Hello,

We build pick-and-place machines, conveyor stops and small lifters, and we need a compact guided air cylinder: a powered slide that pushes a tool out and pulls it back by air, without letting it turn. We expect to use 3,000 a year.

The stroke is 50 mm. At 0.5 MPa it has to do useful work against 687 N on the outward stroke, and lift 50 kg. Some machines lay it on its side, so the same 50 kg may also hang across the travel, with its weight acting at the tool face. We run at up to 500 mm/s. The unit must stop itself at both ends, and start again from either end under load. Unloaded, the tool face may turn about the line of travel by no more than 0.06 degrees each way.

Air is filtered but not oiled, 0.1 to 1.0 MPa, with a proof pressure of 1.5 MPa. The shop is indoors and fairly clean, from -10 to 60 °C.

Our frames leave 155 mm of width and 65 mm of height. Retracted, the unit may be 165 mm long overall, of which up to 50 mm may lie behind its rear mounting face. Please keep it under 3.6 kg, since some units ride on other axes.

These connections are fixed. The rear face takes four M10 screws on 100 x 44 mm, and the underside four M10 on 124 x 60 mm. Tools bolt on with four M10 on 120 x 40 mm. Both air connections are Rc 1/4 to ISO 7-1, on the top.

Our controls must be able to sense both end positions with switches that we add later. The air connections should arrive protected from dust, and our own workshop must be able to change the seals.

Regards,
Machine design, handling equipment

# The design

**What the brief comes down to**

Three cases size the unit: 687 N of work at 0.5 MPa, 490 N (50 kg) across the tool face at full stroke, and 1.5 MPa in the closed cylinder. At 1.0 MPa the full thrust also rests on the end stops.

**Decisions**

1. **A 50 mm bore.** A cylinder should work at about 70 % of its thrust, so 687 N asks for 981 N. A 50 mm bore gives 1,963 mm² x 0.5 = 982 N. A 40 mm bore gives only 628 N. The 20 mm rod leaves 1,649 mm² for the return, or 825 N.

2. **A guide rod on each side of the bore.** A rail and carriage on top would need to fit in the 6 mm left above a 59 mm body. Rods above or below the bore would also break the 65 mm height. At 50 mm to each side, the 30 mm bush seats leave 10 mm of metal to the bore and about 5 mm to the body's sides. The section is 140 x 59 mm.

3. **25 mm rods in plain bushes.** Ball bushes for 25 mm rods are 35 to 40 mm across and would cut into the rear M10 threads, 22 mm above and below the guides. Ball bushes of 28 mm would fit, but on rods of 20 mm at most, which bend 2.4 times as much.
   - Each guide has a 20 mm bush at y = 8 to 28 and a 30 mm bush at y = 65 to 95, measured from the rear face. Rods of 145 mm fill both at full stroke and, retracted, stand 44 mm out behind, within the 50 mm allowed.
   - With 490 N at the extended tool face (y = 161), the front pair carries 490 x 143 / 62 = 1,130 N and the rear pair 640 N. The front bushes see 565 / (25 x 30) = 0.8 MPa.
   - At a friction of 0.1, 177 N is lost. That leaves 805 N, enough for 687 N and 118 N of seal friction.
   - The rods bend by about 0.02 mm. Bush play adds 0.04 + 0.08 x 66 / 87 = 0.10 mm at the tool face.

4. **Guide play for heat.** At 60 °C the aluminium body outgrows the steel plate by about 0.05 mm over the 100 mm between guides. Bushes sized to 25.05 mm on 24.97 mm rods give 0.08 mm of play. The plate can then turn 0.08 / 100 rad, or 0.046 degrees. The limits of E7 on f7 give 0.058 degrees at most, and 0.06 mm of play at least. Heat then leaves 0.01 mm for errors of pitch, so the tolerances of plate and body have to be worked out before release.

5. **One extruded body.** Between the cover seats and away from the ports, the cylinder wall is 4 mm at its thinnest, so proof pressure gives 1.5 x 25 / 4 = 9 MPa. The die also forms two switch grooves, two T-slots for leads, and underside reliefs that save about 0.1 kg. The middle of the underside stands 1 mm clear, so the body sits on two feet.

6. **End covers held by retaining rings.** Tie rods or cover screws would compete with the guides and mounting threads for room. Each cover is trapped between a 30 degree cone and a 52 x 2 ring. Between the ring groove and the end face, DIN 472 asks for a land of three times the groove's depth, 3 x 1.5 = 4.5 mm. A 2 mm land at each end would save 5 mm of body, but falls 2.5 mm short. The O-rings seal in the bore itself. The O-rings and the piston seal are smaller than the 52 mm mouth, so they pass the ring groove freely, and the cone leads them into the bore.

7. **Urethane bumpers at both ends.** Air cushions need a spear, a seal and a throttle screw at each end, and a longer body to hold them. Two 39 x 29 x 4.5 mm rings snap into the piston and stand 2 mm proud. Each can take an estimated 0.9 J. They yield by up to 1.5 mm when warm, so the plate stops 2 mm from the body. Four notches let air across the bumper. Without them, only the area outside 39 mm would start the lift: 769 mm² x 0.5 = 384 N, less than the load.

8. **Airways that are never blocked.** A 4 mm drilling slants from each port into the bore. The piston's rear end and the collar's nose are 45 mm across there, so air passes round them. At 500 mm/s the air moves at 1,963 x 0.5 / 12.6 = 78 m/s.

9. **A steel tool plate on three shouldered rods.** The plate is 138 x 56 x 10 mm. With full thrust at its middle and the tool held 120 mm apart, a plain plate of this size bends by 0.07 mm. Aluminium would bend by 0.22 mm. A 14 mm pilot locates each rod, and an M10 bolt clamps it with 35 / (0.2 x 0.010) = 17.5 kN. The heads lie 0.2 mm under the tool face.

10. **A piston that stays on its rod.** It is pressed on with sealant, and the rod's hollow end is rolled into a countersink. A nut would take length. The return pull puts 1,649 / 47 = 35 MPa on the rolled lip, and the hardest stop an estimated 96 MPa, still to be tested. A split magnet ring in the piston works the switches through the aluminium.

**How each piece is made**

- **Body, 6063-T6:** extruded, sawn, milled in four set-ups, bored, and its airways drilled in a jig. The bore is honed, hard anodised and polished. 3,000 bodies use about 300 m of profile a year, which justifies a die for grooves that would otherwise be milled each time.
- **Rear cover, collar, piston, 6061-T6:** turned, with the faces that must run true cut in one chucking. The covers are painted outside and the piston is anodised.
- **Rods, C45:** cut from hard-chromed f7 bar. Only the ends are machined.
- **Tool plate, C45:** plasma-cut, milled from both sides, ground on the tool face, blackened.
- **Bumpers, TPU:** injection moulded without side slides.
- **Label and port stickers, PET:** die-cut.
- **Bought:** sintered guide bushes, wrapped rod bush, retaining rings, nitrile seals, magnet ring, bolts, and check valves for units that lift.

**Assembly**

1. Press the rear guide bushes in from the front, then the front ones. Size each pair in line.
2. Fit the rear cover with its O-ring, then its retaining ring.
3. Press and roll the piston onto its rod. Add the bumpers, magnet and seal, and slide it in from the front.
4. Fit the collar with its bush and seals, then the front ring.
5. Bolt the guide rods to the plate with threadlocker. Pack grease between the bushes and slide the guides in.
6. Bolt the piston rod with the plate 14.5 mm off the body, where a 17 mm spanner reaches its flats.
7. Test for leaks and smooth travel, then apply the label and stickers.

Before a seal change, lower the load, shut off the air, vent both lines and, where check valves are fitted, open both hand bleeds: trapped air could throw a cover out. To change seals, undo the piston-rod bolt, draw off the plate with its guides and remove the front ring. The collar and piston then come out forwards. The rear cover comes out backwards, once its own ring is off. Piston and rod are replaced together.

**Check against the brief**

| Target | Verdict |
|---|---|
| 50 mm stroke | Met: bumper to bumper, 50 mm |
| 687 N at 0.5 MPa | Met by thrust: 982 N. With the side load, seal friction is to be tested |
| Lift 50 kg | Met: 490 N is half the thrust |
| Carry 50 kg across the travel | Bush pressure is low, 0.8 MPa; wear to be tested |
| 500 mm/s | Not shown at 5 kg: (5 + 1.9) x 0.5² / 2 = 0.86 J, against an estimated 0.9 J; the bumpers are to be tested. **Missed with 50 kg**: about 180 mm/s, unless the machine adds a shock absorber. To stop itself, the unit needs its own absorber for each direction before release, and room for them has to be worked out |
| Start from either end under load | Met: air reaches the piston inside and outside the bumper, giving 982 N out and 825 N back against 490 N |
| Turn within 0.06 degrees | Met when new: 0.058 at the limits of fit. Wear of 0.003 mm uses up the rest, so an allowance for it has to be worked out |
| 155 x 65 mm | Met: 140 x 59 mm, plus 0.1 mm of film. Open with check valves, which stand higher than 65 mm |
| 165 mm retracted, 50 mm behind | Met: 145 + 10 = 155 mm overall and 44 mm behind, or 45.5 mm at a hard stop |
| 3.6 kg | Met as drawn: about 3.2 kg. Shock absorbers, check valves and any prop on the unit have 0.4 kg left |
| 0.1 to 1.0 MPa | At 0.1 MPa the push is 196 N and the pull 165 N; starting against seal friction is to be tested |
| 1.5 MPa proof | Wall stress is low; to be tested |
| -10 to 60 °C, unoiled air | Not shown at the closest guide fit until the pitch tolerances are set; wear to be tested |
| M10 patterns, Rc 1/4 ports | Met: 100 x 44, 124 x 60 and 120 x 40 mm; both ports on top |
| Position sensing | Grooves and magnet provided; switching to be tested |
| Dust protection, seal changes | Met: stickers cover both ports, and retaining rings free the covers |

**Weak spots**

- There is no brake: without check valves, a raised load falls when the air is vented. Units that lift therefore come with two pilot-operated check valves in the box, R 1/4 with a hand bleed, one for each port. Each takes its pilot air from the other port's line. They stand above the body, so the frame must be open there, which the buyer has yet to confirm.
- Since seals leak, units that lift also need a mechanical prop for work beneath the load before release. Where it can stand, for a load raised by either stroke, has to be worked out. The model has neither this prop nor the shock absorbers.
- The gap between plate and body can pinch, so the machine must guard it.
- The frame needs openings for the moving guide tails.
- The guides have no wipers, which suits a clean shop only.
- Only 1.5 mm of metal is left above each ring groove. An estimated 6.5 kN stop shears the 4.5 mm land at 6,500 / (π x 55 x 4.5) = 8.4 MPa. This needs an endurance test.

design.py (build123d, millimetres) builds the pieces and their assembly, and ends with product, the parts list, where each made piece names the folder of its shop programs. Its other words: bodies: what moves as one, the first standing still; joins: how the copies of a body hold; joints: a tree, each at 0 in the pose drawn; loose: taken away before the rest moves; flexible: thin and springy; stops: copies that meet at the end of a range; order: each copy with the way it comes from, and how far; show: about six seconds of the product at work; stands: false if it is held, hung or bolted down; mounted: what a wall, door or bench holds; set: formed after fitting; carries: the load of its use; yearly: how many are made in a year; spec: the ratings, loads, sizes and flows of such a product; drives: what moves each axis; tools: tool points with their payload.

FILE: design.py
"""Compact guided air cylinder: double acting, 50 mm bore, 50 mm stroke, plain guide bearings.

y runs from the body's rear face toward the tool plate. Round pieces are built along their own z.
"""
from collections import namedtuple
from math import cos, radians, sin, tan

from build123d import *


# Threads: major diameter, pitch, tap drill, countersink
Thread = namedtuple("Thread", "d pitch drill mouth")
M10 = Thread(10, 1.5, 8.5, 10.6)
RC_QUARTER = Thread(13.157, 1.337, 11.2, 13.8)  # ISO 7-1 Rc 1/4, drawn without its taper
DRILL_POINT = 140
DEBURR = 0.2
EDGE = 0.3  # edge break and small lead-in
LEAD_IN = 0.5
SEAL_LEAD_ANGLE = 30

# The axis
BORE = 50
HONED_BORE = BORE + 0.04  # the hard anodising closes it to 50 H8
STROKE = 50
EXTENDED = 12.5
PLATE_GAP = 2  # retracted

# Body profile, about the bore's axis
BODY_W, BODY_L, BODY_R = 140, 49 + STROKE, 2.5
TOP, UNDERSIDE = 29, -30
DIE_R = 0.4  # least corner radius of the extrusion
FOOT_X, SLOPE_X = 45, 38.7  # top and foot of the slopes beside the guides
RELIEF_X, RELIEF_Z = 28, -19
BELLY_X, BELLY_Z = 18, -29
CHANNEL_Z = 17.2
SLOT_X, SLOT_W, SLOT_NECK, SLOT_DEPTH, SLOT_LIP = 62, 6, 3.7, 5.4, 1.4
SWITCH_ANGLE = 40  # the rib between the two switch grooves lies on this ray
SWITCH_FLOOR, SWITCH_DEPTH, SWITCH_W, SWITCH_RIB = 29.1, 5.2, 6.4, 3
SWITCH_LIP, SWITCH_LIP_T = 0.7, 1.4

# Cover seats and DIN 472 retaining rings, 52 x 2
# Every seal is smaller than the seat: it passes the ring groove freely, and one cone leads it into the bore.
SEAT_D, SEAT_DEPTH = 52, 7.1  # depth to the start of the cone
RING_LAND, RING_GROOVE_D, RING_GROOVE_W = 4.5, 55, 2.15  # the land is three times the groove's depth
RING_T, RING_BORE, RING_ECCENTRIC = 2, 48.2, 1.3
RING_EYE_ANGLE, RING_EYE_R, RING_EYE_D = 25.5, 23.6, 2.5
RING_LUG_R, RING_END_ANGLE, RING_HEEL_ANGLE, RING_HEEL_R = 2.8, 19.5, 43, 5
RING_TURN = 10  # the gap lies a little right of straight down
RING_BACK = RING_LAND + RING_GROOVE_W

# Guides
GUIDE_X, GUIDE_D, GUIDE_L, GUIDE_CHAMFER = 50, 25, 145, 1
GUIDE_MOUTH_D = 26.5
ROD_UNDERSIZE = 0.03  # all three rods are cut from hard-chromed, polished f7 bar
GUIDE_BUSH_BORE = GUIDE_D + 0.05  # sized in place to E7; of the 0.08 play, the body's growth at 60 C takes 0.05
BUSH_OVERSIZE = 0.04  # of a bush's outside as sold
SEAT_UNDERSIZE = 0.02  # the guide seats are N7, so that warm aluminium keeps its grip
REAR_BUSH_D, REAR_BUSH_L, REAR_BUSH_Y = 28, 20, 8  # oil-impregnated sintered bronze
FRONT_BUSH_D, FRONT_BUSH_L, FRONT_BUSH_Y = 30, 30, 65  # the same, ISO 2795; the rod's flats stop short of it
REAR_SEAT_D, FRONT_SEAT_D = REAR_BUSH_D - SEAT_UNDERSIZE, FRONT_BUSH_D - SEAT_UNDERSIZE
GREASE_ROOM_D = 28.4  # between the seats: the rear bush slips through it, and it holds 5.3 cm3 of grease

# Mounting faces
REAR_THREAD_Z, REAR_THREAD_DEPTH, REAR_DRILL_DEPTH = 22, 25, 30
FOOT_THREAD_X, FOOT_THREAD_YS = 62, (17, 77)
FOOT_THREAD_DEPTH, FOOT_DRILL_DEPTH = 12.5, 15.5
LOCATOR_AT, LOCATOR_D, LOCATOR_DEPTH = (-32, 15.5), 4, 3.5  # it stops short of the rear port
DIMPLE_X, DIMPLE_Y, DIMPLE_D = 57, 3, 2.2

# Ports, and the drillings that slant from their floors into the bore
PORT_X, PORT_YS = -27, (13.5, BODY_L - 16.5)
PORT_THREAD_DEPTH, PORT_DRILL_DEPTH = 13.1, 15.2  # 9.7 of full thread to ISO 7-1, and the taper tap's lead
AIRWAY_D, AIRWAY_X, AIRWAY_ANGLE, AIRWAY_L = 4, -30, 25, 23  # x and length from the top face
AIRWAY_YS = (PORT_YS[0] + 0.5, PORT_YS[1])  # the rear one opens between the cover and the piston seal

# Rear cover and front collar
RIM_D, PLUG_D, RIM_T = SEAT_D - 0.1, BORE - 0.1, 5.35  # the rim rests on the seat's cone, and its plug enters the bore
O_RING_BORE, O_RING_CORD = 47, 1.5
O_GROOVE_D, O_GROOVE_W = 47.6, 2  # squeezes the cord by 20 %
O_GROOVE_LAND = 0.8  # on the pressure side
COVER_BOSS_D, COVER_BOSS_H, COVER_BOSS_TAPER, BOSS_FILLET = 31, 3.2, 0.6, 1.5
COLLAR_NOSE_D, COLLAR_NOSE_L = 45, 9  # the air passes round it
COLLAR_L = COLLAR_NOSE_L + RIM_T
COLLAR_BORE, COLLAR_HUB_D, COLLAR_HUB_L = 20.6, 26, 2.5
ROD_BUSH_D, ROD_BUSH_BORE, ROD_BUSH_L = 23, 20.04, 10  # ISO 3547 in an H7 seat
ROD_GROOVE_D, ROD_GROOVE_Z, ROD_GROOVE_W = 26, 8.5, 4.5
ROD_SEAL_L, ROD_SEAL_LIP, ROD_SEAL_VEE, ROD_SEAL_SQUEEZE = 4, 0.7, 1.7, 0.3
ROD_SEAL_HEEL = 20.2  # only the lip touches the rod

# Bumpers of 95 Shore A urethane, which snap into both faces of the piston
BUMPER_D, BUMPER_BORE, BUMPER_T = 39, 29, 4.5  # 2 proud; 0.9 J with full thrust and load takes 1.1, or 1.5 warm
BEAD_D, BEAD_T = BUMPER_D + 1, 1
NOTCHES, NOTCH_W, NOTCH_DEPTH = 4, 3, 1
RECESS_DEPTH, UNDERCUT_D, UNDERCUT_W = 2.5, BEAD_D + 0.2, 1.1

# Piston, from its rear face
PISTON_D, PISTON_L = BORE - 0.2, 12
PISTON_NOSE_D, PISTON_NOSE_L = 45, 1.8  # the air passes round it
SEAL_GROOVE_D, SEAL_GROOVE_Z, SEAL_GROOVE_W = 43.2, 3.3, 2.65  # squeezes the seal by 15 %
SEAL_H, SEAL_W, SEAL_FOOT, SEAL_CROWN, SEAL_RIBS = 4, 2.4, 1.1, 1.5, 12
MAGNET_D, MAGNET_BORE, MAGNET_T, MAGNET_SPLIT = 49, 43, 3, 0.5
MAGNET_GROOVE_Z, MAGNET_GROOVE_W = 7.5, 3.15

# Piston rod
ROD_D = 20
NECK_D, NECK_L = 19, 5  # keeps the edges of the flats off the rod seal's lip
SPIGOT_D, SPIGOT_PRESS = 14, 0.04  # pressed into the piston with anaerobic sealant
SPIGOT_L = PISTON_L - 2 * RECESS_DEPTH
HOLLOW_D, HOLLOW_DEPTH = 10.5, 1.5  # leaves a thin lip on the spigot, which an orbital riveter rolls outward
SWAGE_D, SWAGE_L, SWAGE_CREST = 16, 1, 1.1  # the lip as rolled into the piston's countersink

# Plate end of all three rods
PILOT_D, PILOT_L, PILOT_PLAY = 14, 4, 0.02  # in an H7 bore of the plate
ROD_FLATS_AF, GUIDE_FLATS_AF, FLATS_L = 17, 22, 4.5  # a thin spanner holds each rod while its bolt is tightened
ROD_RELIEF, ROD_THREAD_DEPTH, ROD_DRILL_DEPTH = 4, 24, 29

# Tool plate and its three ISO 7380-2 M10 bolts
PLATE_W, PLATE_H, PLATE_T, PLATE_R, PLATE_CHAMFER = 138, 56, 10, 1, 0.5
TOOL_THREAD_PITCH = (120, 40)
BOLT_L, BOLT_HEAD_D, BOLT_HEAD_H, BOLT_FLANGE_D, BOLT_FLANGE_T = 20, 17.5, 5.5, 21.9, 2
BOLT_DOME_R, BOLT_TOP_D, BOLT_KEY, BOLT_KEY_DEPTH = 10, 8, 6, 3.2
SINK_D, SINK_DEPTH = 23, 5.7
PLATE_WEB = PLATE_T - SINK_DEPTH

# Adhesive films
FILM_T = 0.1
STICKER_D = 20
TAB_D, TAB_REACH, TAB_BLEND = 6, 13, 2  # the tab by which a sticker is peeled
TAB_ANGLES = (225, 255)
LABEL_AT, LABEL_W, LABEL_H, LABEL_R = (-31, 49), 29, 14, 1

# Places along y
AXIS_Z = -UNDERSIDE
RIM_END = RING_BACK + RIM_T
O_RING_Y = RIM_END - O_GROOVE_LAND - O_GROOVE_W / 2
PISTON_HOME = RIM_END - RECESS_DEPTH + BUMPER_T
PISTON_Y = PISTON_HOME + EXTENDED
COLLAR_Y = BODY_L - RIM_END - COLLAR_NOSE_L
PLATE_Y = BODY_L + PLATE_GAP + EXTENDED
ROD_Y = PISTON_Y + RECESS_DEPTH
ROD_L = PLATE_Y - ROD_Y
GUIDE_XS = (-GUIDE_X, GUIDE_X)
AIRWAY_WAY = (sin(radians(AIRWAY_ANGLE)), 0, -cos(radians(AIRWAY_ANGLE)))


def point_length(d):
    """Height of a drill's point."""
    return d / 2 / tan(radians(DRILL_POINT / 2))


def seal_lead(rise):
    """Length of a lead-in that a seal passes."""
    return rise / tan(radians(SEAL_LEAD_ANGLE))


def cone_depth(d):
    """Depth under the body's end face at which a cover seat's cone has this diameter."""
    return SEAT_DEPTH + seal_lead((SEAT_D - d) / 2)


def section(*corners):
    """Half section about z, from (diameter, z) corners."""
    with BuildSketch(Plane.XZ) as sketch:
        with BuildLine():
            Polyline([(d / 2, z) for d, z in corners], close=True)
        make_face()
    return sketch.sketch


def band(inner, outer, z, width):
    """Half section of a plain ring or groove."""
    return section((inner, z), (outer, z), (outer, z + width), (inner, z + width))


def rims(builder, *places):
    """The round edges at these (diameter, z) places."""
    return [edge for edge in builder.edges().filter_by(GeomType.CIRCLE)
            if any(abs(2 * edge.radius - d) + abs(edge.arc_center.Z - z) < 0.001 for d, z in places)]


def stepped_hole(*steps):
    """The room of a hole that runs down from z = 0, from (diameter, depth) steps."""
    corners = [(0, 0), *((d, -depth) for d, depth in steps)]
    if steps[-1][0]:
        corners.append((0, -steps[-1][1]))
    with BuildPart() as room:
        revolve(section(*corners), Axis.Z)
    return room.part


def tapped_hole(thread, depth, drilled):
    """A blind tapped hole with its countersink and drill point."""
    return stepped_hole((thread.mouth, 0), (thread.d, (thread.mouth - thread.d) / 2), (thread.d, depth),
                        (thread.drill, depth), (thread.drill, drilled), (0, drilled + point_length(thread.drill)))


def body_profile():
    """The extrusion's outline, clockwise from the top left: T-slots, switch channel, underside reliefs."""
    c, s = cos(radians(SWITCH_ANGLE)), sin(radians(SWITCH_ANGLE))

    def on_ray(out, aside):
        return out * c - aside * s, out * s + aside * c

    def t_slot(x):
        half = [(SLOT_NECK / 2, TOP), (SLOT_NECK / 2, TOP - SLOT_LIP), (SLOT_W / 2, TOP - SLOT_LIP), (SLOT_W / 2, TOP - SLOT_DEPTH)]
        return [(x - w, z) for w, z in half] + [(x + w, z) for w, z in reversed(half)]

    rib, wall = SWITCH_RIB / 2, SWITCH_RIB / 2 + SWITCH_W
    crest = SWITCH_FLOOR + SWITCH_DEPTH
    neck, mouth = crest - SWITCH_LIP_T, wall - SWITCH_LIP
    groove = [(neck, mouth), (neck - SWITCH_LIP, wall), (SWITCH_FLOOR, wall), (SWITCH_FLOOR, rib),
              (neck - SWITCH_LIP / 2, rib), (neck + SWITCH_LIP / 2, rib + SWITCH_LIP), (crest, rib + SWITCH_LIP)]
    channel = [on_ray(crest, (TOP - crest * s) / c), on_ray(crest, mouth), *(on_ray(out, aside) for out, aside in groove),
               *(on_ray(out, -aside) for out, aside in reversed(groove)), on_ray((CHANNEL_Z + mouth * c) / s, -mouth),
               (SLOPE_X, CHANNEL_Z), (FOOT_X, TOP)]
    relief = [(FOOT_X, UNDERSIDE), (SLOPE_X, RELIEF_Z), (RELIEF_X, RELIEF_Z), (BELLY_X, BELLY_Z)]
    side = BODY_W / 2
    corners = [(-side, TOP), *t_slot(-SLOT_X), *channel, *t_slot(SLOT_X), (side, TOP),
               (side, UNDERSIDE), *relief, *((-x, z) for x, z in reversed(relief)), (-side, UNDERSIDE)]
    with BuildSketch() as profile:
        with BuildLine():
            FilletPolyline(corners, radius=[BODY_R if abs(x) == side else DIE_R for x, _ in corners], close=True)
        make_face()
    return profile.sketch


def make_body():
    """Origin: the bore's axis on the rear face."""
    rear, front = Plane.XZ, Plane.ZX.offset(BODY_L)
    cover_seat = stepped_hole(
        (SEAT_D + 2 * DEBURR, 0), (SEAT_D, DEBURR), (SEAT_D, RING_LAND), (RING_GROOVE_D, RING_LAND),
        (RING_GROOVE_D, RING_BACK), (SEAT_D, RING_BACK), (SEAT_D, SEAT_DEPTH), (HONED_BORE, cone_depth(HONED_BORE)))
    front_seat, rear_seat = BODY_L - FRONT_BUSH_Y, BODY_L - REAR_BUSH_Y
    rear_mouth, lead = rear_seat - REAR_BUSH_L, seal_lead((GREASE_ROOM_D - REAR_SEAT_D) / 2)
    guide_bore = stepped_hole(
        (FRONT_SEAT_D + 2 * LEAD_IN, 0), (FRONT_SEAT_D, LEAD_IN), (FRONT_SEAT_D, front_seat),
        (GREASE_ROOM_D + 2 * DEBURR, front_seat), (GREASE_ROOM_D, front_seat + DEBURR), (GREASE_ROOM_D, rear_mouth - lead),
        (REAR_SEAT_D, rear_mouth), (REAR_SEAT_D, rear_seat),
        (GUIDE_MOUTH_D, rear_seat), (GUIDE_MOUTH_D, BODY_L - DEBURR), (GUIDE_MOUTH_D + 2 * DEBURR, BODY_L))
    locator = stepped_hole((LOCATOR_D + 2 * LEAD_IN, 0), (LOCATOR_D, LEAD_IN), (LOCATOR_D, LOCATOR_DEPTH),
                           (0, LOCATOR_DEPTH + point_length(LOCATOR_D)))
    with BuildPart() as body:
        with BuildSketch(rear):
            add(body_profile())
            Circle(HONED_BORE / 2, mode=Mode.SUBTRACT)
        extrude(amount=BODY_L, dir=(0, 1, 0))  # the deburred edges of both ends are drawn sharp
        with Locations(rear, front):
            add(cover_seat, mode=Mode.SUBTRACT)
        with Locations(*(Plane((x, BODY_L, 0), z_dir=(0, 1, 0)) for x in GUIDE_XS)):
            add(guide_bore, mode=Mode.SUBTRACT)
        with Locations(rear):
            with GridLocations(2 * GUIDE_X, 2 * REAR_THREAD_Z, 2, 2):
                add(tapped_hole(M10, REAR_THREAD_DEPTH, REAR_DRILL_DEPTH), mode=Mode.SUBTRACT)
            with Locations(LOCATOR_AT):
                add(locator, mode=Mode.SUBTRACT)
        # Underside: four M10 on 124 x 60
        with Locations(*(Plane((x, y, UNDERSIDE), z_dir=(0, 0, -1)) for x in (-FOOT_THREAD_X, FOOT_THREAD_X) for y in FOOT_THREAD_YS)):
            add(tapped_hole(M10, FOOT_THREAD_DEPTH, FOOT_DRILL_DEPTH), mode=Mode.SUBTRACT)
        # Top face: two Rc 1/4 ports with their airways, and two dimples
        with Locations(*((PORT_X, y, TOP) for y in PORT_YS)):
            add(tapped_hole(RC_QUARTER, PORT_THREAD_DEPTH, PORT_DRILL_DEPTH), mode=Mode.SUBTRACT)
        with Locations(*(Plane((AIRWAY_X, y, TOP), z_dir=AIRWAY_WAY) for y in AIRWAY_YS)):
            Cylinder(AIRWAY_D / 2, AIRWAY_L, align=(Align.CENTER, Align.CENTER, Align.MIN), mode=Mode.SUBTRACT)
        with Locations((-DIMPLE_X, DIMPLE_Y, TOP), (DIMPLE_X, DIMPLE_Y, TOP)):
            add(stepped_hole((DIMPLE_D, 0), (0, DIMPLE_D / 2)), mode=Mode.SUBTRACT)
    return body.part


def rim_corners():
    """The rim of cover and collar, as (diameter, distance from the retaining ring): land, seating cone and plug."""
    return [(RIM_D - 2 * DEBURR, 0), (RIM_D, DEBURR), *((d, cone_depth(d) - RING_BACK) for d in (RIM_D, PLUG_D)),
            (PLUG_D, RIM_T - EDGE), (PLUG_D - 2 * EDGE, RIM_T)]


def make_rear_cover():
    """z = 0 bears on the retaining ring; the boss points to -z, and the flat inner face stops the piston."""
    with BuildPart() as cover:
        revolve(section((0, -COVER_BOSS_H), (COVER_BOSS_D, -COVER_BOSS_H), (COVER_BOSS_D + 2 * COVER_BOSS_TAPER, 0),
                        *rim_corners(), (0, RIM_T)), Axis.Z)
        fillet(rims(cover, (COVER_BOSS_D + 2 * COVER_BOSS_TAPER, 0)), BOSS_FILLET)
        chamfer(rims(cover, (COVER_BOSS_D, -COVER_BOSS_H)), EDGE)
        revolve(band(O_GROOVE_D, SEAT_D, RIM_T - O_GROOVE_LAND - O_GROOVE_W, O_GROOVE_W), Axis.Z, mode=Mode.SUBTRACT)
    return cover.part


def make_collar():
    """z = 0 is the nose, which stops the piston; the hub enters the bumper; the flat front bears on the retaining ring."""
    hub, bush_end = -COLLAR_HUB_L, ROD_BUSH_L - COLLAR_HUB_L
    with BuildPart() as collar:
        revolve(section((ROD_BUSH_D, hub), (COLLAR_HUB_D, hub), (COLLAR_HUB_D, 0), (COLLAR_NOSE_D, 0),
                        (COLLAR_NOSE_D, COLLAR_NOSE_L), *((d, COLLAR_L - z) for d, z in reversed(rim_corners())),
                        (COLLAR_BORE, COLLAR_L), (COLLAR_BORE, bush_end), (ROD_BUSH_D, bush_end)), Axis.Z)
        fillet(rims(collar, (COLLAR_NOSE_D, COLLAR_NOSE_L)), BOSS_FILLET)
        chamfer(rims(collar, (COLLAR_NOSE_D, 0), (COLLAR_HUB_D, hub), (ROD_BUSH_D, hub)), LEAD_IN)
        chamfer(rims(collar, (COLLAR_BORE, COLLAR_L)), EDGE)
        revolve(band(O_GROOVE_D, SEAT_D, COLLAR_NOSE_L + O_GROOVE_LAND, O_GROOVE_W), Axis.Z, mode=Mode.SUBTRACT)
        revolve(band(ROD_D, ROD_GROOVE_D, ROD_GROOVE_Z, ROD_GROOVE_W), Axis.Z, mode=Mode.SUBTRACT)
    return collar.part


def make_piston():
    """z = 0 is the rear face; each face has an undercut recess for a bumper."""
    lip = RECESS_DEPTH - UNDERCUT_W
    recess = stepped_hole((BUMPER_D + 2 * EDGE, 0), (BUMPER_D, EDGE), (BUMPER_D, lip), (UNDERCUT_D, lip), (UNDERCUT_D, RECESS_DEPTH))
    with BuildPart() as piston:
        revolve(section((SWAGE_D, 0), (PISTON_NOSE_D, 0), (PISTON_NOSE_D, PISTON_NOSE_L), (PISTON_D, PISTON_NOSE_L), (PISTON_D, PISTON_L),
                        (SPIGOT_D, PISTON_L), (SPIGOT_D, RECESS_DEPTH + SWAGE_L), (SWAGE_D, RECESS_DEPTH)), Axis.Z)
        with Locations(Plane.YX, Plane.XY.offset(PISTON_L)):
            add(recess, mode=Mode.SUBTRACT)
        chamfer(rims(piston, (PISTON_NOSE_D, 0), (SPIGOT_D, PISTON_L - RECESS_DEPTH)), LEAD_IN)
        chamfer(rims(piston, (PISTON_D, PISTON_NOSE_L), (PISTON_D, PISTON_L)), EDGE)
        revolve(band(SEAL_GROOVE_D, BORE, SEAL_GROOVE_Z, SEAL_GROOVE_W), Axis.Z, mode=Mode.SUBTRACT)
        revolve(band(MAGNET_BORE, BORE, MAGNET_GROOVE_Z, MAGNET_GROOVE_W), Axis.Z, mode=Mode.SUBTRACT)
    return piston.part


def rod_pilot():
    """Stands on a rod's shoulder at z = 0, and locates the rod in the plate."""
    d = PILOT_D - PILOT_PLAY
    with BuildPart() as pilot:
        with BuildSketch():
            Circle(d / 2)
        extrude(amount=PILOT_L)
        chamfer(rims(pilot, (d, PILOT_L)), EDGE)
    return pilot.part


def bolt_hole_in_rod():
    """A tapped hole whose counterdrilled mouth clears the run-out of the bolt's thread."""
    start = ROD_RELIEF + point_length(M10.mouth - M10.d)
    return stepped_hole((M10.mouth, 0), (M10.mouth, ROD_RELIEF), (M10.d, start), (M10.d, ROD_THREAD_DEPTH),
                        (M10.drill, ROD_THREAD_DEPTH), (M10.drill, ROD_DRILL_DEPTH), (0, ROD_DRILL_DEPTH + point_length(M10.drill)))


def make_piston_rod():
    """z = 0 is the mouth of the piston's countersink, into which the lip of the hollow end is swaged."""
    d, spigot, neck = ROD_D - ROD_UNDERSIZE, SPIGOT_D + SPIGOT_PRESS, ROD_L - NECK_L
    crest = SWAGE_D - 2 * SWAGE_CREST
    with BuildPart() as rod:
        revolve(section((0, HOLLOW_DEPTH + point_length(HOLLOW_D)), (HOLLOW_D, HOLLOW_DEPTH),
                        (HOLLOW_D, (crest - HOLLOW_D) / 2 - SWAGE_CREST), (crest, -SWAGE_CREST),
                        (SWAGE_D, 0), (spigot, SWAGE_L), (spigot, SPIGOT_L), (d, SPIGOT_L),
                        (d, neck - seal_lead((d - NECK_D) / 2)), (NECK_D, neck), (NECK_D, ROD_L), (0, ROD_L)), Axis.Z)
        chamfer(rims(rod, (NECK_D, ROD_L)), EDGE)
        with Locations((0, 0, ROD_L)):
            add(rod_pilot())
            with PolarLocations(ROD_FLATS_AF / 2, 2):
                Box(ROD_D, ROD_D, FLATS_L, align=(Align.MIN, Align.CENTER, Align.MAX), mode=Mode.SUBTRACT)
        with Locations((0, 0, ROD_L + PILOT_L)):
            add(bolt_hole_in_rod(), mode=Mode.SUBTRACT)
    return rod.part


def make_guide_rod():
    """z = 0 is the free tail."""
    d = GUIDE_D - ROD_UNDERSIZE
    with BuildPart() as rod:
        with BuildSketch():
            Circle(d / 2)
        extrude(amount=GUIDE_L)
        chamfer(rims(rod, (d, 0)), GUIDE_CHAMFER)
        chamfer(rims(rod, (d, GUIDE_L)), EDGE)
        with Locations((0, 0, GUIDE_L)):
            add(rod_pilot())
            with PolarLocations(GUIDE_FLATS_AF / 2, 2):
                Box(GUIDE_D, GUIDE_D, FLATS_L, align=(Align.MIN, Align.CENTER, Align.MAX), mode=Mode.SUBTRACT)
        with Locations((0, 0, GUIDE_L + PILOT_L)):
            add(bolt_hole_in_rod(), mode=Mode.SUBTRACT)
    return rod.part


def make_tool_plate():
    """z = 0 bears on the rods' shoulders; the tool face is on top."""
    sink = (M10.mouth - M10.d) / 2
    tool_thread = stepped_hole((M10.mouth, 0), (M10.d, sink), (M10.d, PLATE_T - sink), (M10.mouth, PLATE_T))
    rod_seat = stepped_hole((SINK_D + 2 * EDGE, 0), (SINK_D, EDGE), (SINK_D, SINK_DEPTH),
                            (PILOT_D, SINK_DEPTH), (PILOT_D, PLATE_T - LEAD_IN), (PILOT_D + 2 * LEAD_IN, PLATE_T))
    with BuildPart() as plate:
        with BuildSketch() as outline:
            Rectangle(PLATE_W, PLATE_H)
            fillet(outline.vertices(), PLATE_R)
        extrude(amount=PLATE_T)
        chamfer(plate.faces().filter_by(Axis.Z).edges(), PLATE_CHAMFER)
        with Locations((0, 0, PLATE_T)):
            # Tool face: four M10 on 120 x 40
            with GridLocations(*TOOL_THREAD_PITCH, 2, 2):
                add(tool_thread, mode=Mode.SUBTRACT)
            with GridLocations(GUIDE_X, 0, 3, 1):
                add(rod_seat, mode=Mode.SUBTRACT)
    return plate.part


def make_bumper():
    """z = 0 lies on the floor of its recess; the notches let air reach the whole piston at the end of the stroke."""
    with BuildPart() as bumper:
        revolve(section((BUMPER_BORE, 0), (BEAD_D, 0), (BEAD_D, BEAD_T), (BUMPER_D, BEAD_T),
                        (BUMPER_D, BUMPER_T), (BUMPER_BORE, BUMPER_T)), Axis.Z)
        with BuildSketch(Plane.XY.offset(BUMPER_T)):
            with PolarLocations((BUMPER_D + BUMPER_BORE) / 4, NOTCHES, start_angle=45):
                Rectangle(BUMPER_D - BUMPER_BORE, NOTCH_W)
        extrude(amount=-NOTCH_DEPTH, mode=Mode.SUBTRACT)
    return bumper.part


def make_port_sticker():
    with BuildPart() as sticker:
        with BuildSketch() as outline:
            Circle(STICKER_D / 2)
            with Locations((TAB_REACH - TAB_D / 2, 0)):
                Circle(TAB_D / 2)
            fillet([corner for corner in outline.vertices() if abs(corner.Y) > TAB_D / 4], TAB_BLEND)
        extrude(amount=FILM_T)
    return sticker.part


def make_label():
    with BuildPart() as label:
        with BuildSketch():
            RectangleRounded(LABEL_W, LABEL_H, LABEL_R)
        extrude(amount=FILM_T)
    return label.part


# Bought parts

def plain_bush(bore, outside, length):
    """The bore is drawn at its finished size in the seat."""
    with BuildPart() as bush:
        revolve(band(bore, outside + BUSH_OVERSIZE, 0, length), Axis.Z)
        chamfer(bush.edges().filter_by(GeomType.CIRCLE), EDGE)
    return bush.part


def make_rear_guide_bush():
    return plain_bush(GUIDE_BUSH_BORE, REAR_BUSH_D, REAR_BUSH_L)


def make_front_guide_bush():
    return plain_bush(GUIDE_BUSH_BORE, FRONT_BUSH_D, FRONT_BUSH_L)


def make_rod_bush():
    return plain_bush(ROD_BUSH_BORE, ROD_BUSH_D, ROD_BUSH_L)


def make_retaining_ring():
    """As it sits in its groove, with the gap toward +y."""
    def polar(r, angle):
        return Vector(r * sin(radians(angle)), r * cos(radians(angle)))

    rim, bore, middle = RING_GROOVE_D / 2, RING_BORE / 2, Vector(0, RING_ECCENTRIC)
    eye, end, heel = polar(RING_EYE_R, RING_EYE_ANGLE), polar(rim, RING_END_ANGLE), middle + polar(bore, RING_HEEL_ANGLE)
    lug = [eye - polar(RING_LUG_R, RING_EYE_ANGLE + turn) for turn in (90, 0, -45)]
    with BuildPart() as ring:
        with BuildSketch() as outline:
            with BuildLine():
                ThreePointArc(polar(rim, 180), polar(rim, 90), end)
                Line(end, lug[0])
                ThreePointArc(*lug)
                Line(lug[-1], heel)
                ThreePointArc(heel, middle + polar(bore, 90), middle + polar(bore, 180))
                Line(middle + polar(bore, 180), polar(rim, 180))
            make_face()
            fillet(outline.vertices().sort_by_distance(heel)[0], RING_HEEL_R)
            with Locations(eye):
                Circle(RING_EYE_D / 2, mode=Mode.SUBTRACT)
            mirror(about=Plane.YZ)
        extrude(amount=RING_T, dir=(0, 0, 1))
    return ring.part


def make_o_ring():
    with BuildPart() as ring:
        Torus((O_RING_BORE + O_RING_CORD) / 2, O_RING_CORD / 2)
    return ring.part


def make_piston_seal():
    """Stretched into its groove but not squeezed, middle plane at z = 0: a wide foot, a round crown, and ribs between the grease pockets."""
    root = SEAL_GROOVE_D / 2
    with BuildPart() as seal:
        with BuildSketch(Plane.XZ):
            with Locations((root + SEAL_FOOT / 2, 0)):
                Rectangle(SEAL_FOOT, SEAL_W)
            with Locations((root, 0)):
                Rectangle(SEAL_H - SEAL_CROWN / 2, SEAL_CROWN, align=(Align.MIN, Align.CENTER))
            with Locations((root + SEAL_H - SEAL_CROWN / 2, 0)):
                Circle(SEAL_CROWN / 2)
        revolve(axis=Axis.Z)
        with PolarLocations(root + SEAL_H / 2, SEAL_RIBS, start_angle=180 / SEAL_RIBS):
            Box(SEAL_W, SEAL_FOOT, SEAL_W)
    return seal.part


def make_rod_seal():
    """Free shape; the two lips at z = 0 face the pressure."""
    inner, outer = ROD_D - 2 * ROD_SEAL_SQUEEZE, ROD_GROOVE_D + 2 * ROD_SEAL_SQUEEZE
    with BuildPart() as seal:
        revolve(section((inner, 0), (inner + 2 * ROD_SEAL_LIP, 0), ((inner + outer) / 2, ROD_SEAL_VEE),
                        (outer - 2 * ROD_SEAL_LIP, 0), (outer, 0), (ROD_GROOVE_D, ROD_SEAL_VEE),
                        (ROD_GROOVE_D, ROD_SEAL_L), (ROD_SEAL_HEEL, ROD_SEAL_L), (ROD_SEAL_HEEL, ROD_SEAL_VEE)), Axis.Z)
    return seal.part


def make_magnet_ring():
    """Split, so that it opens over the piston's lands."""
    with BuildPart() as magnet:
        revolve(band(MAGNET_BORE, MAGNET_D, 0, MAGNET_T), Axis.Z)
        Box(MAGNET_SPLIT, MAGNET_D, MAGNET_T, align=(Align.CENTER, Align.MIN, Align.MIN), mode=Mode.SUBTRACT)
    return magnet.part


def flanged_bolt():
    """z = 0 is the underside of the flange."""
    with BuildPart() as bolt:
        with BuildSketch(Plane.XZ):
            with BuildLine():
                outline = Polyline((BOLT_TOP_D / 2, BOLT_HEAD_H), (0, BOLT_HEAD_H), (0, -BOLT_L), (M10.d / 2, -BOLT_L), (M10.d / 2, 0),
                                   (BOLT_FLANGE_D / 2, 0), (BOLT_FLANGE_D / 2, BOLT_FLANGE_T), (BOLT_HEAD_D / 2, BOLT_FLANGE_T))
                RadiusArc(outline @ 0, outline @ 1, BOLT_DOME_R)
            make_face()
        revolve(axis=Axis.Z)
        chamfer(rims(bolt, (M10.d, -BOLT_L)), M10.pitch / 2)
        with BuildSketch(Plane.XY.offset(BOLT_HEAD_H)):
            RegularPolygon(BOLT_KEY / 2, 6, major_radius=False)
        extrude(amount=-BOLT_KEY_DEPTH, mode=Mode.SUBTRACT)
    return bolt.part


def make_guide_rod_bolt():
    return flanged_bolt()


def make_piston_rod_bolt():
    return flanged_bolt()


def on_axis(y, x=0):
    """Places a piece at the height of the bore, with its z toward the tool plate."""
    return Location((x, y, AXIS_Z), (-90, 0, 0))


if __name__ == "__main__":
    ring, o_ring, bumper = make_retaining_ring(), make_o_ring(), make_bumper()
    assembly = Compound(children=[
        Location((0, 0, AXIS_Z)) * make_body(),  # Body-1
        *[on_axis(REAR_BUSH_Y, x) * make_rear_guide_bush() for x in GUIDE_XS],  # Rear guide bush
        *[on_axis(FRONT_BUSH_Y, x) * make_front_guide_bush() for x in GUIDE_XS],  # Front guide bush
        on_axis(RING_BACK) * make_rear_cover(),  # Rear cover-1
        on_axis(O_RING_Y) * o_ring,  # O-ring-1
        on_axis(RING_BACK - RING_T) * Rot(Z=-RING_TURN) * ring,  # Retaining ring-1
        on_axis(COLLAR_Y) * make_collar(),  # Collar-1
        on_axis(COLLAR_Y - COLLAR_HUB_L) * make_rod_bush(),  # Rod bush-1
        on_axis(COLLAR_Y + ROD_GROOVE_Z + ROD_GROOVE_W - ROD_SEAL_L) * make_rod_seal(),  # Rod seal-1
        on_axis(BODY_L - O_RING_Y) * o_ring,  # O-ring-2
        on_axis(BODY_L - RING_BACK) * ring,  # Retaining ring-2
        on_axis(PISTON_Y) * make_piston(),  # Piston-1
        on_axis(ROD_Y) * make_piston_rod(),  # Piston rod-1
        on_axis(PISTON_Y + SEAL_GROOVE_Z + SEAL_GROOVE_W / 2) * make_piston_seal(),  # Piston seal-1
        on_axis(PISTON_Y + MAGNET_GROOVE_Z) * make_magnet_ring(),  # Magnet ring-1
        on_axis(ROD_Y) * Rot(X=180) * bumper,  # Bumper-1
        on_axis(ROD_Y + SPIGOT_L) * bumper,  # Bumper-2
        on_axis(PLATE_Y) * make_tool_plate(),  # Tool plate-1
        *[on_axis(PLATE_Y - GUIDE_L, x) * make_guide_rod() for x in GUIDE_XS],  # Guide rod
        *[on_axis(PLATE_Y + PLATE_WEB, x) * make_guide_rod_bolt() for x in GUIDE_XS],  # Guide rod bolt
        on_axis(PLATE_Y + PLATE_WEB) * make_piston_rod_bolt(),  # Piston rod bolt-1
        Location((*LABEL_AT, AXIS_Z + TOP)) * make_label(),  # Label-1
        *[Location((PORT_X, y, AXIS_Z + TOP), turn) * make_port_sticker() for y, turn in zip(PORT_YS, TAB_ANGLES)],  # Port sticker
    ])

FRONT, REAR, ABOVE = [0, 1, 0], [0, -1, 0], [0, 0, 1]
RETRACTED, OUT, PEELED = -EXTENDED, STROKE - EXTENDED, 20
TOOL_POINT = [0, PLATE_Y + PLATE_T, AXIS_Z]
PORT_MOUTHS = [[PORT_X, y, AXIS_Z + TOP - 2] for y in PORT_YS]
PLATE_BOLT = {"bought": f"flanged button head socket screw ISO 7380-2 M{M10.d}x{BOLT_L}, class 010.9",
              "material": "alloy steel 42CrMo4", "finish": "blackened steel", "grams": 19,
              "threads": [{"male": True, "d": M10.d, "pitch": M10.pitch, "from": [0, 0, -2 * M10.pitch], "to": [0, 0, -BOLT_L]}]}

product = {
    "name": "Compact guided air cylinder, 50 mm bore, 50 mm stroke",
    "yearly": 3000,
    "pieces": {
        "Body": {"folder": "body", "material": "aluminium 6063-T6", "finish": "aluminium"},
        "Rear cover": {"folder": "rear_cover", "material": "aluminium 6061-T6", "finish": "black paint"},
        "Collar": {"folder": "collar", "material": "aluminium 6061-T6", "finish": "black paint"},
        "Piston": {"folder": "piston", "material": "aluminium 6061-T6", "finish": "aluminium"},
        "Piston rod": {"folder": "piston_rod", "material": "steel C45", "finish": "chrome", "set": True},
        "Guide rod": {"folder": "guide_rod", "material": "steel C45", "finish": "chrome"},
        "Tool plate": {"folder": "tool_plate", "material": "steel C45", "finish": "blackened steel"},
        "Bumper": {"folder": "bumper", "material": "TPU", "finish": "#c9a24a plastic"},
        "Port sticker": {"folder": "port_sticker", "material": "PET", "finish": "clear"},
        "Label": {"folder": "label", "material": "PET", "finish": "#dcc9a0 plastic"},
        "Rear guide bush": {"bought": "oil-impregnated sintered bronze plain bearing bush 25x28x20", "material": "sintered bronze", "finish": "bronze", "grams": 17},
        "Front guide bush": {"bought": "oil-impregnated sintered bronze plain bearing bush ISO 2795 25x30x30", "material": "sintered bronze", "finish": "bronze", "grams": 44},
        "Rod bush": {"bought": "wrapped bronze plain bearing bush ISO 3547 20x23x10, with grease pockets", "material": "phosphor bronze", "finish": "bronze", "grams": 9},
        "Retaining ring": {"bought": "internal circlip DIN 472 52x2, phosphated", "material": "spring steel", "finish": "blackened steel", "grams": 8, "flexible": True},
        "O-ring": {"bought": f"ORING {O_RING_BORE}x{O_RING_CORD}", "material": "rubber NBR", "finish": "black rubber"},
        "Piston seal": {"bought": "pneumatic piston seal NBR 50x43x2.4", "material": "rubber NBR", "finish": "black rubber", "grams": 1.3},
        "Rod seal": {"bought": "pneumatic U-cup lip seal NBR 20x26x4", "material": "rubber NBR", "finish": "black rubber", "grams": 1},
        "Magnet ring": {"bought": "split rubber-bonded ferrite magnet ring 49x43x3, axial poles", "material": "rubber NBR", "finish": "#4a3a32 plastic", "grams": 4.8},
        "Guide rod bolt": PLATE_BOLT,
        "Piston rod bolt": PLATE_BOLT,
    },
    "bodies": {
        "body": ["Body-1"],
        "slide": ["Piston-1", "Piston rod-1", "Piston seal-1", "Magnet ring-1", "Bumper-1", "Bumper-2", "Tool plate-1",
                  "Guide rod-1", "Guide rod-2", "Guide rod bolt-1", "Guide rod bolt-2", "Piston rod bolt-1"],
        "rear sticker": ["Port sticker-1"],
        "front sticker": ["Port sticker-2"],
    },
    "joins": [
        *[[f"{end} guide bush-{n}", "Body-1", "press"] for end in ("Rear", "Front") for n in (1, 2)],
        ["Rod bush-1", "Collar-1", "press"],
        ["Retaining ring-1", "Body-1", "snap"],
        ["Retaining ring-2", "Body-1", "snap"],
        ["Bumper-1", "Piston-1", "snap"],
        ["Bumper-2", "Piston-1", "snap"],
        ["Piston rod-1", "Piston-1", "press"],
        ["Piston rod-1", "Piston-1", "stake"],
        ["Label-1", "Body-1", "glue"],
    ],
    "joints": [
        {"name": "stroke", "type": "slide", "on": "body", "moves": "slide", "at": [0, PISTON_Y, AXIS_Z], "axis": FRONT, "range": [RETRACTED, OUT]},
        *[{"name": f"peel {end} sticker", "type": "slide", "on": "body", "moves": f"{end} sticker", "at": [PORT_X, y, AXIS_Z + TOP],
           "axis": ABOVE, "range": [0, PEELED], "loose": True} for end, y in zip(("rear", "front"), PORT_YS)],
    ],
    "stops": [
        {"joint": "stroke", "at": RETRACTED, "between": ["Bumper-1", "Rear cover-1"]},
        {"joint": "stroke", "at": OUT, "between": ["Bumper-2", "Collar-1"]},
    ],
    # The only supply is air. Valve, throttles, stop circuit and any position switches belong to the host machine,
    # and so does the guard for the gap that closes between plate and body.
    # The check valves for units that lift come loose in the box.
    # Rated and peak are the push at 0.5 and 1.0 MPa; the pull is less, 825 and 1649 N
    "drives": [{"joint": "stroke", "by": ["Body-1", "Piston-1"], "rated": 982, "peak": 1963, "speed": 500, "brake": False}],
    # 50 kg is a lift on half the thrust. The bumpers take 0.9 J: 500 mm/s with up to 5 kg, 180 mm/s with the full load.
    "tools": [{"on": "Tool plate-1", "at": TOOL_POINT, "payload_kg": 50}],
    "carries": [{"on": ["Tool plate-1"], "newtons": 490}],
    "mounted": ["Body-1"],
    "stands": False,
    "order": [
        {"put": ["Body-1"]},
        {"put": ["Rear guide bush-1", "Rear guide bush-2"], "from": FRONT, "travel": 100},
        {"put": ["Front guide bush-1", "Front guide bush-2"], "from": FRONT, "travel": 40},  # then a sizing mandrel goes through each pair
        # The bore, all four seals and the rod bush are greased as they go in.
        {"group": "cover", "steps": [
            {"put": ["Rear cover-1"]},
            {"put": ["O-ring-1"], "from": FRONT, "travel": 15}]},
        {"put": ["@cover"], "from": REAR, "travel": 25},
        {"put": ["Retaining ring-1"], "from": REAR, "travel": 20},
        {"group": "piston", "steps": [
            {"put": ["Piston-1"]},
            {"put": ["Piston rod-1"], "from": FRONT, "travel": 25},  # pressed in with sealant, and swaged before the soft parts go on
            {"put": ["Bumper-1"], "from": REAR, "travel": 15},
            {"put": ["Bumper-2"], "from": FRONT, "travel": 85},
            {"put": ["Magnet ring-1"], "from": REAR, "travel": 25},
            {"put": ["Piston seal-1"], "from": REAR, "travel": 20}]},
        {"put": ["@piston"], "from": FRONT, "travel": 85},
        {"group": "collar", "steps": [
            {"put": ["Collar-1"]},
            {"put": ["Rod bush-1"], "from": REAR, "travel": 20},
            {"put": ["Rod seal-1"], "from": FRONT, "travel": 15},
            {"put": ["O-ring-2"], "from": REAR, "travel": 25}]},
        {"put": ["@collar"], "from": FRONT, "travel": 45},
        {"put": ["Retaining ring-2"], "from": FRONT, "travel": 30},
        {"group": "guides", "steps": [
            {"put": ["Tool plate-1"]},
            {"put": ["Guide rod-1", "Guide rod-2"], "from": REAR, "travel": 20},
            # Liquid threadlocker and 35 N m, against a 22 mm spanner on the rod's flats
            {"put": ["Guide rod bolt-1", "Guide rod bolt-2"], "from": FRONT, "travel": 35}]},
        # The room between each pair of bushes is first packed with a soft grease made on the bushes' own oil.
        {"put": ["@guides"], "from": FRONT, "travel": 150},
        # The pilot centres the rod, so this bolt is tightened with the plate 14.5 mm off the body, where the flats stand free:
        # liquid threadlocker and 35 N m, against a 17 mm spanner.
        {"put": ["Piston rod bolt-1"], "from": FRONT, "travel": 35},
        {"put": ["Label-1", "Port sticker-1", "Port sticker-2"], "from": ABOVE, "travel": 20},
    ],
    "show": [
        {"move": {"peel rear sticker": PEELED, "peel front sticker": PEELED}, "seconds": 0.6},
        {"move": {"stroke": RETRACTED}, "seconds": 0.5},
        {"move": {"stroke": OUT}, "seconds": 1.5},
        {"move": {"stroke": RETRACTED}, "seconds": 1.5},
        {"move": {"stroke": OUT}, "seconds": 0.7},
        {"move": {"stroke": RETRACTED}, "seconds": 0.7},
        {"move": {"stroke": 0}, "seconds": 0.5},
    ],
    "spec": {
        "size": [BODY_W, GUIDE_L + PLATE_T, TOP - UNDERSIDE],
        "grams": 3200,
        "mates": [["Body-1", "Rc1/4"], ["Body-1", "M10"], ["Tool plate-1", "M10"]],
        "work": [{"drive": "stroke", "by": "fluid", "out": "stroke", "travel": STROKE, "newtons": 687, "rated": 982}],  # 70 % load at 0.5 MPa
        "loads": [{"in": "Body-1", "bar": 15}, {"joint": "stroke", "newtons": 1963}],  # proof pressure; full thrust on the stops
        "flows": [
            {"of": "air", "bar": 10, "in": PORT_MOUTHS[0], "out": [0, PISTON_Y - EXTENDED / 2, AXIS_Z], "bore": AIRWAY_D},
            {"of": "air", "bar": 10, "in": PORT_MOUTHS[1], "out": [0, PISTON_Y + PISTON_L + OUT / 2, AXIS_Z + (BORE + ROD_D) / 4], "bore": AIRWAY_D},
        ],
    },
}
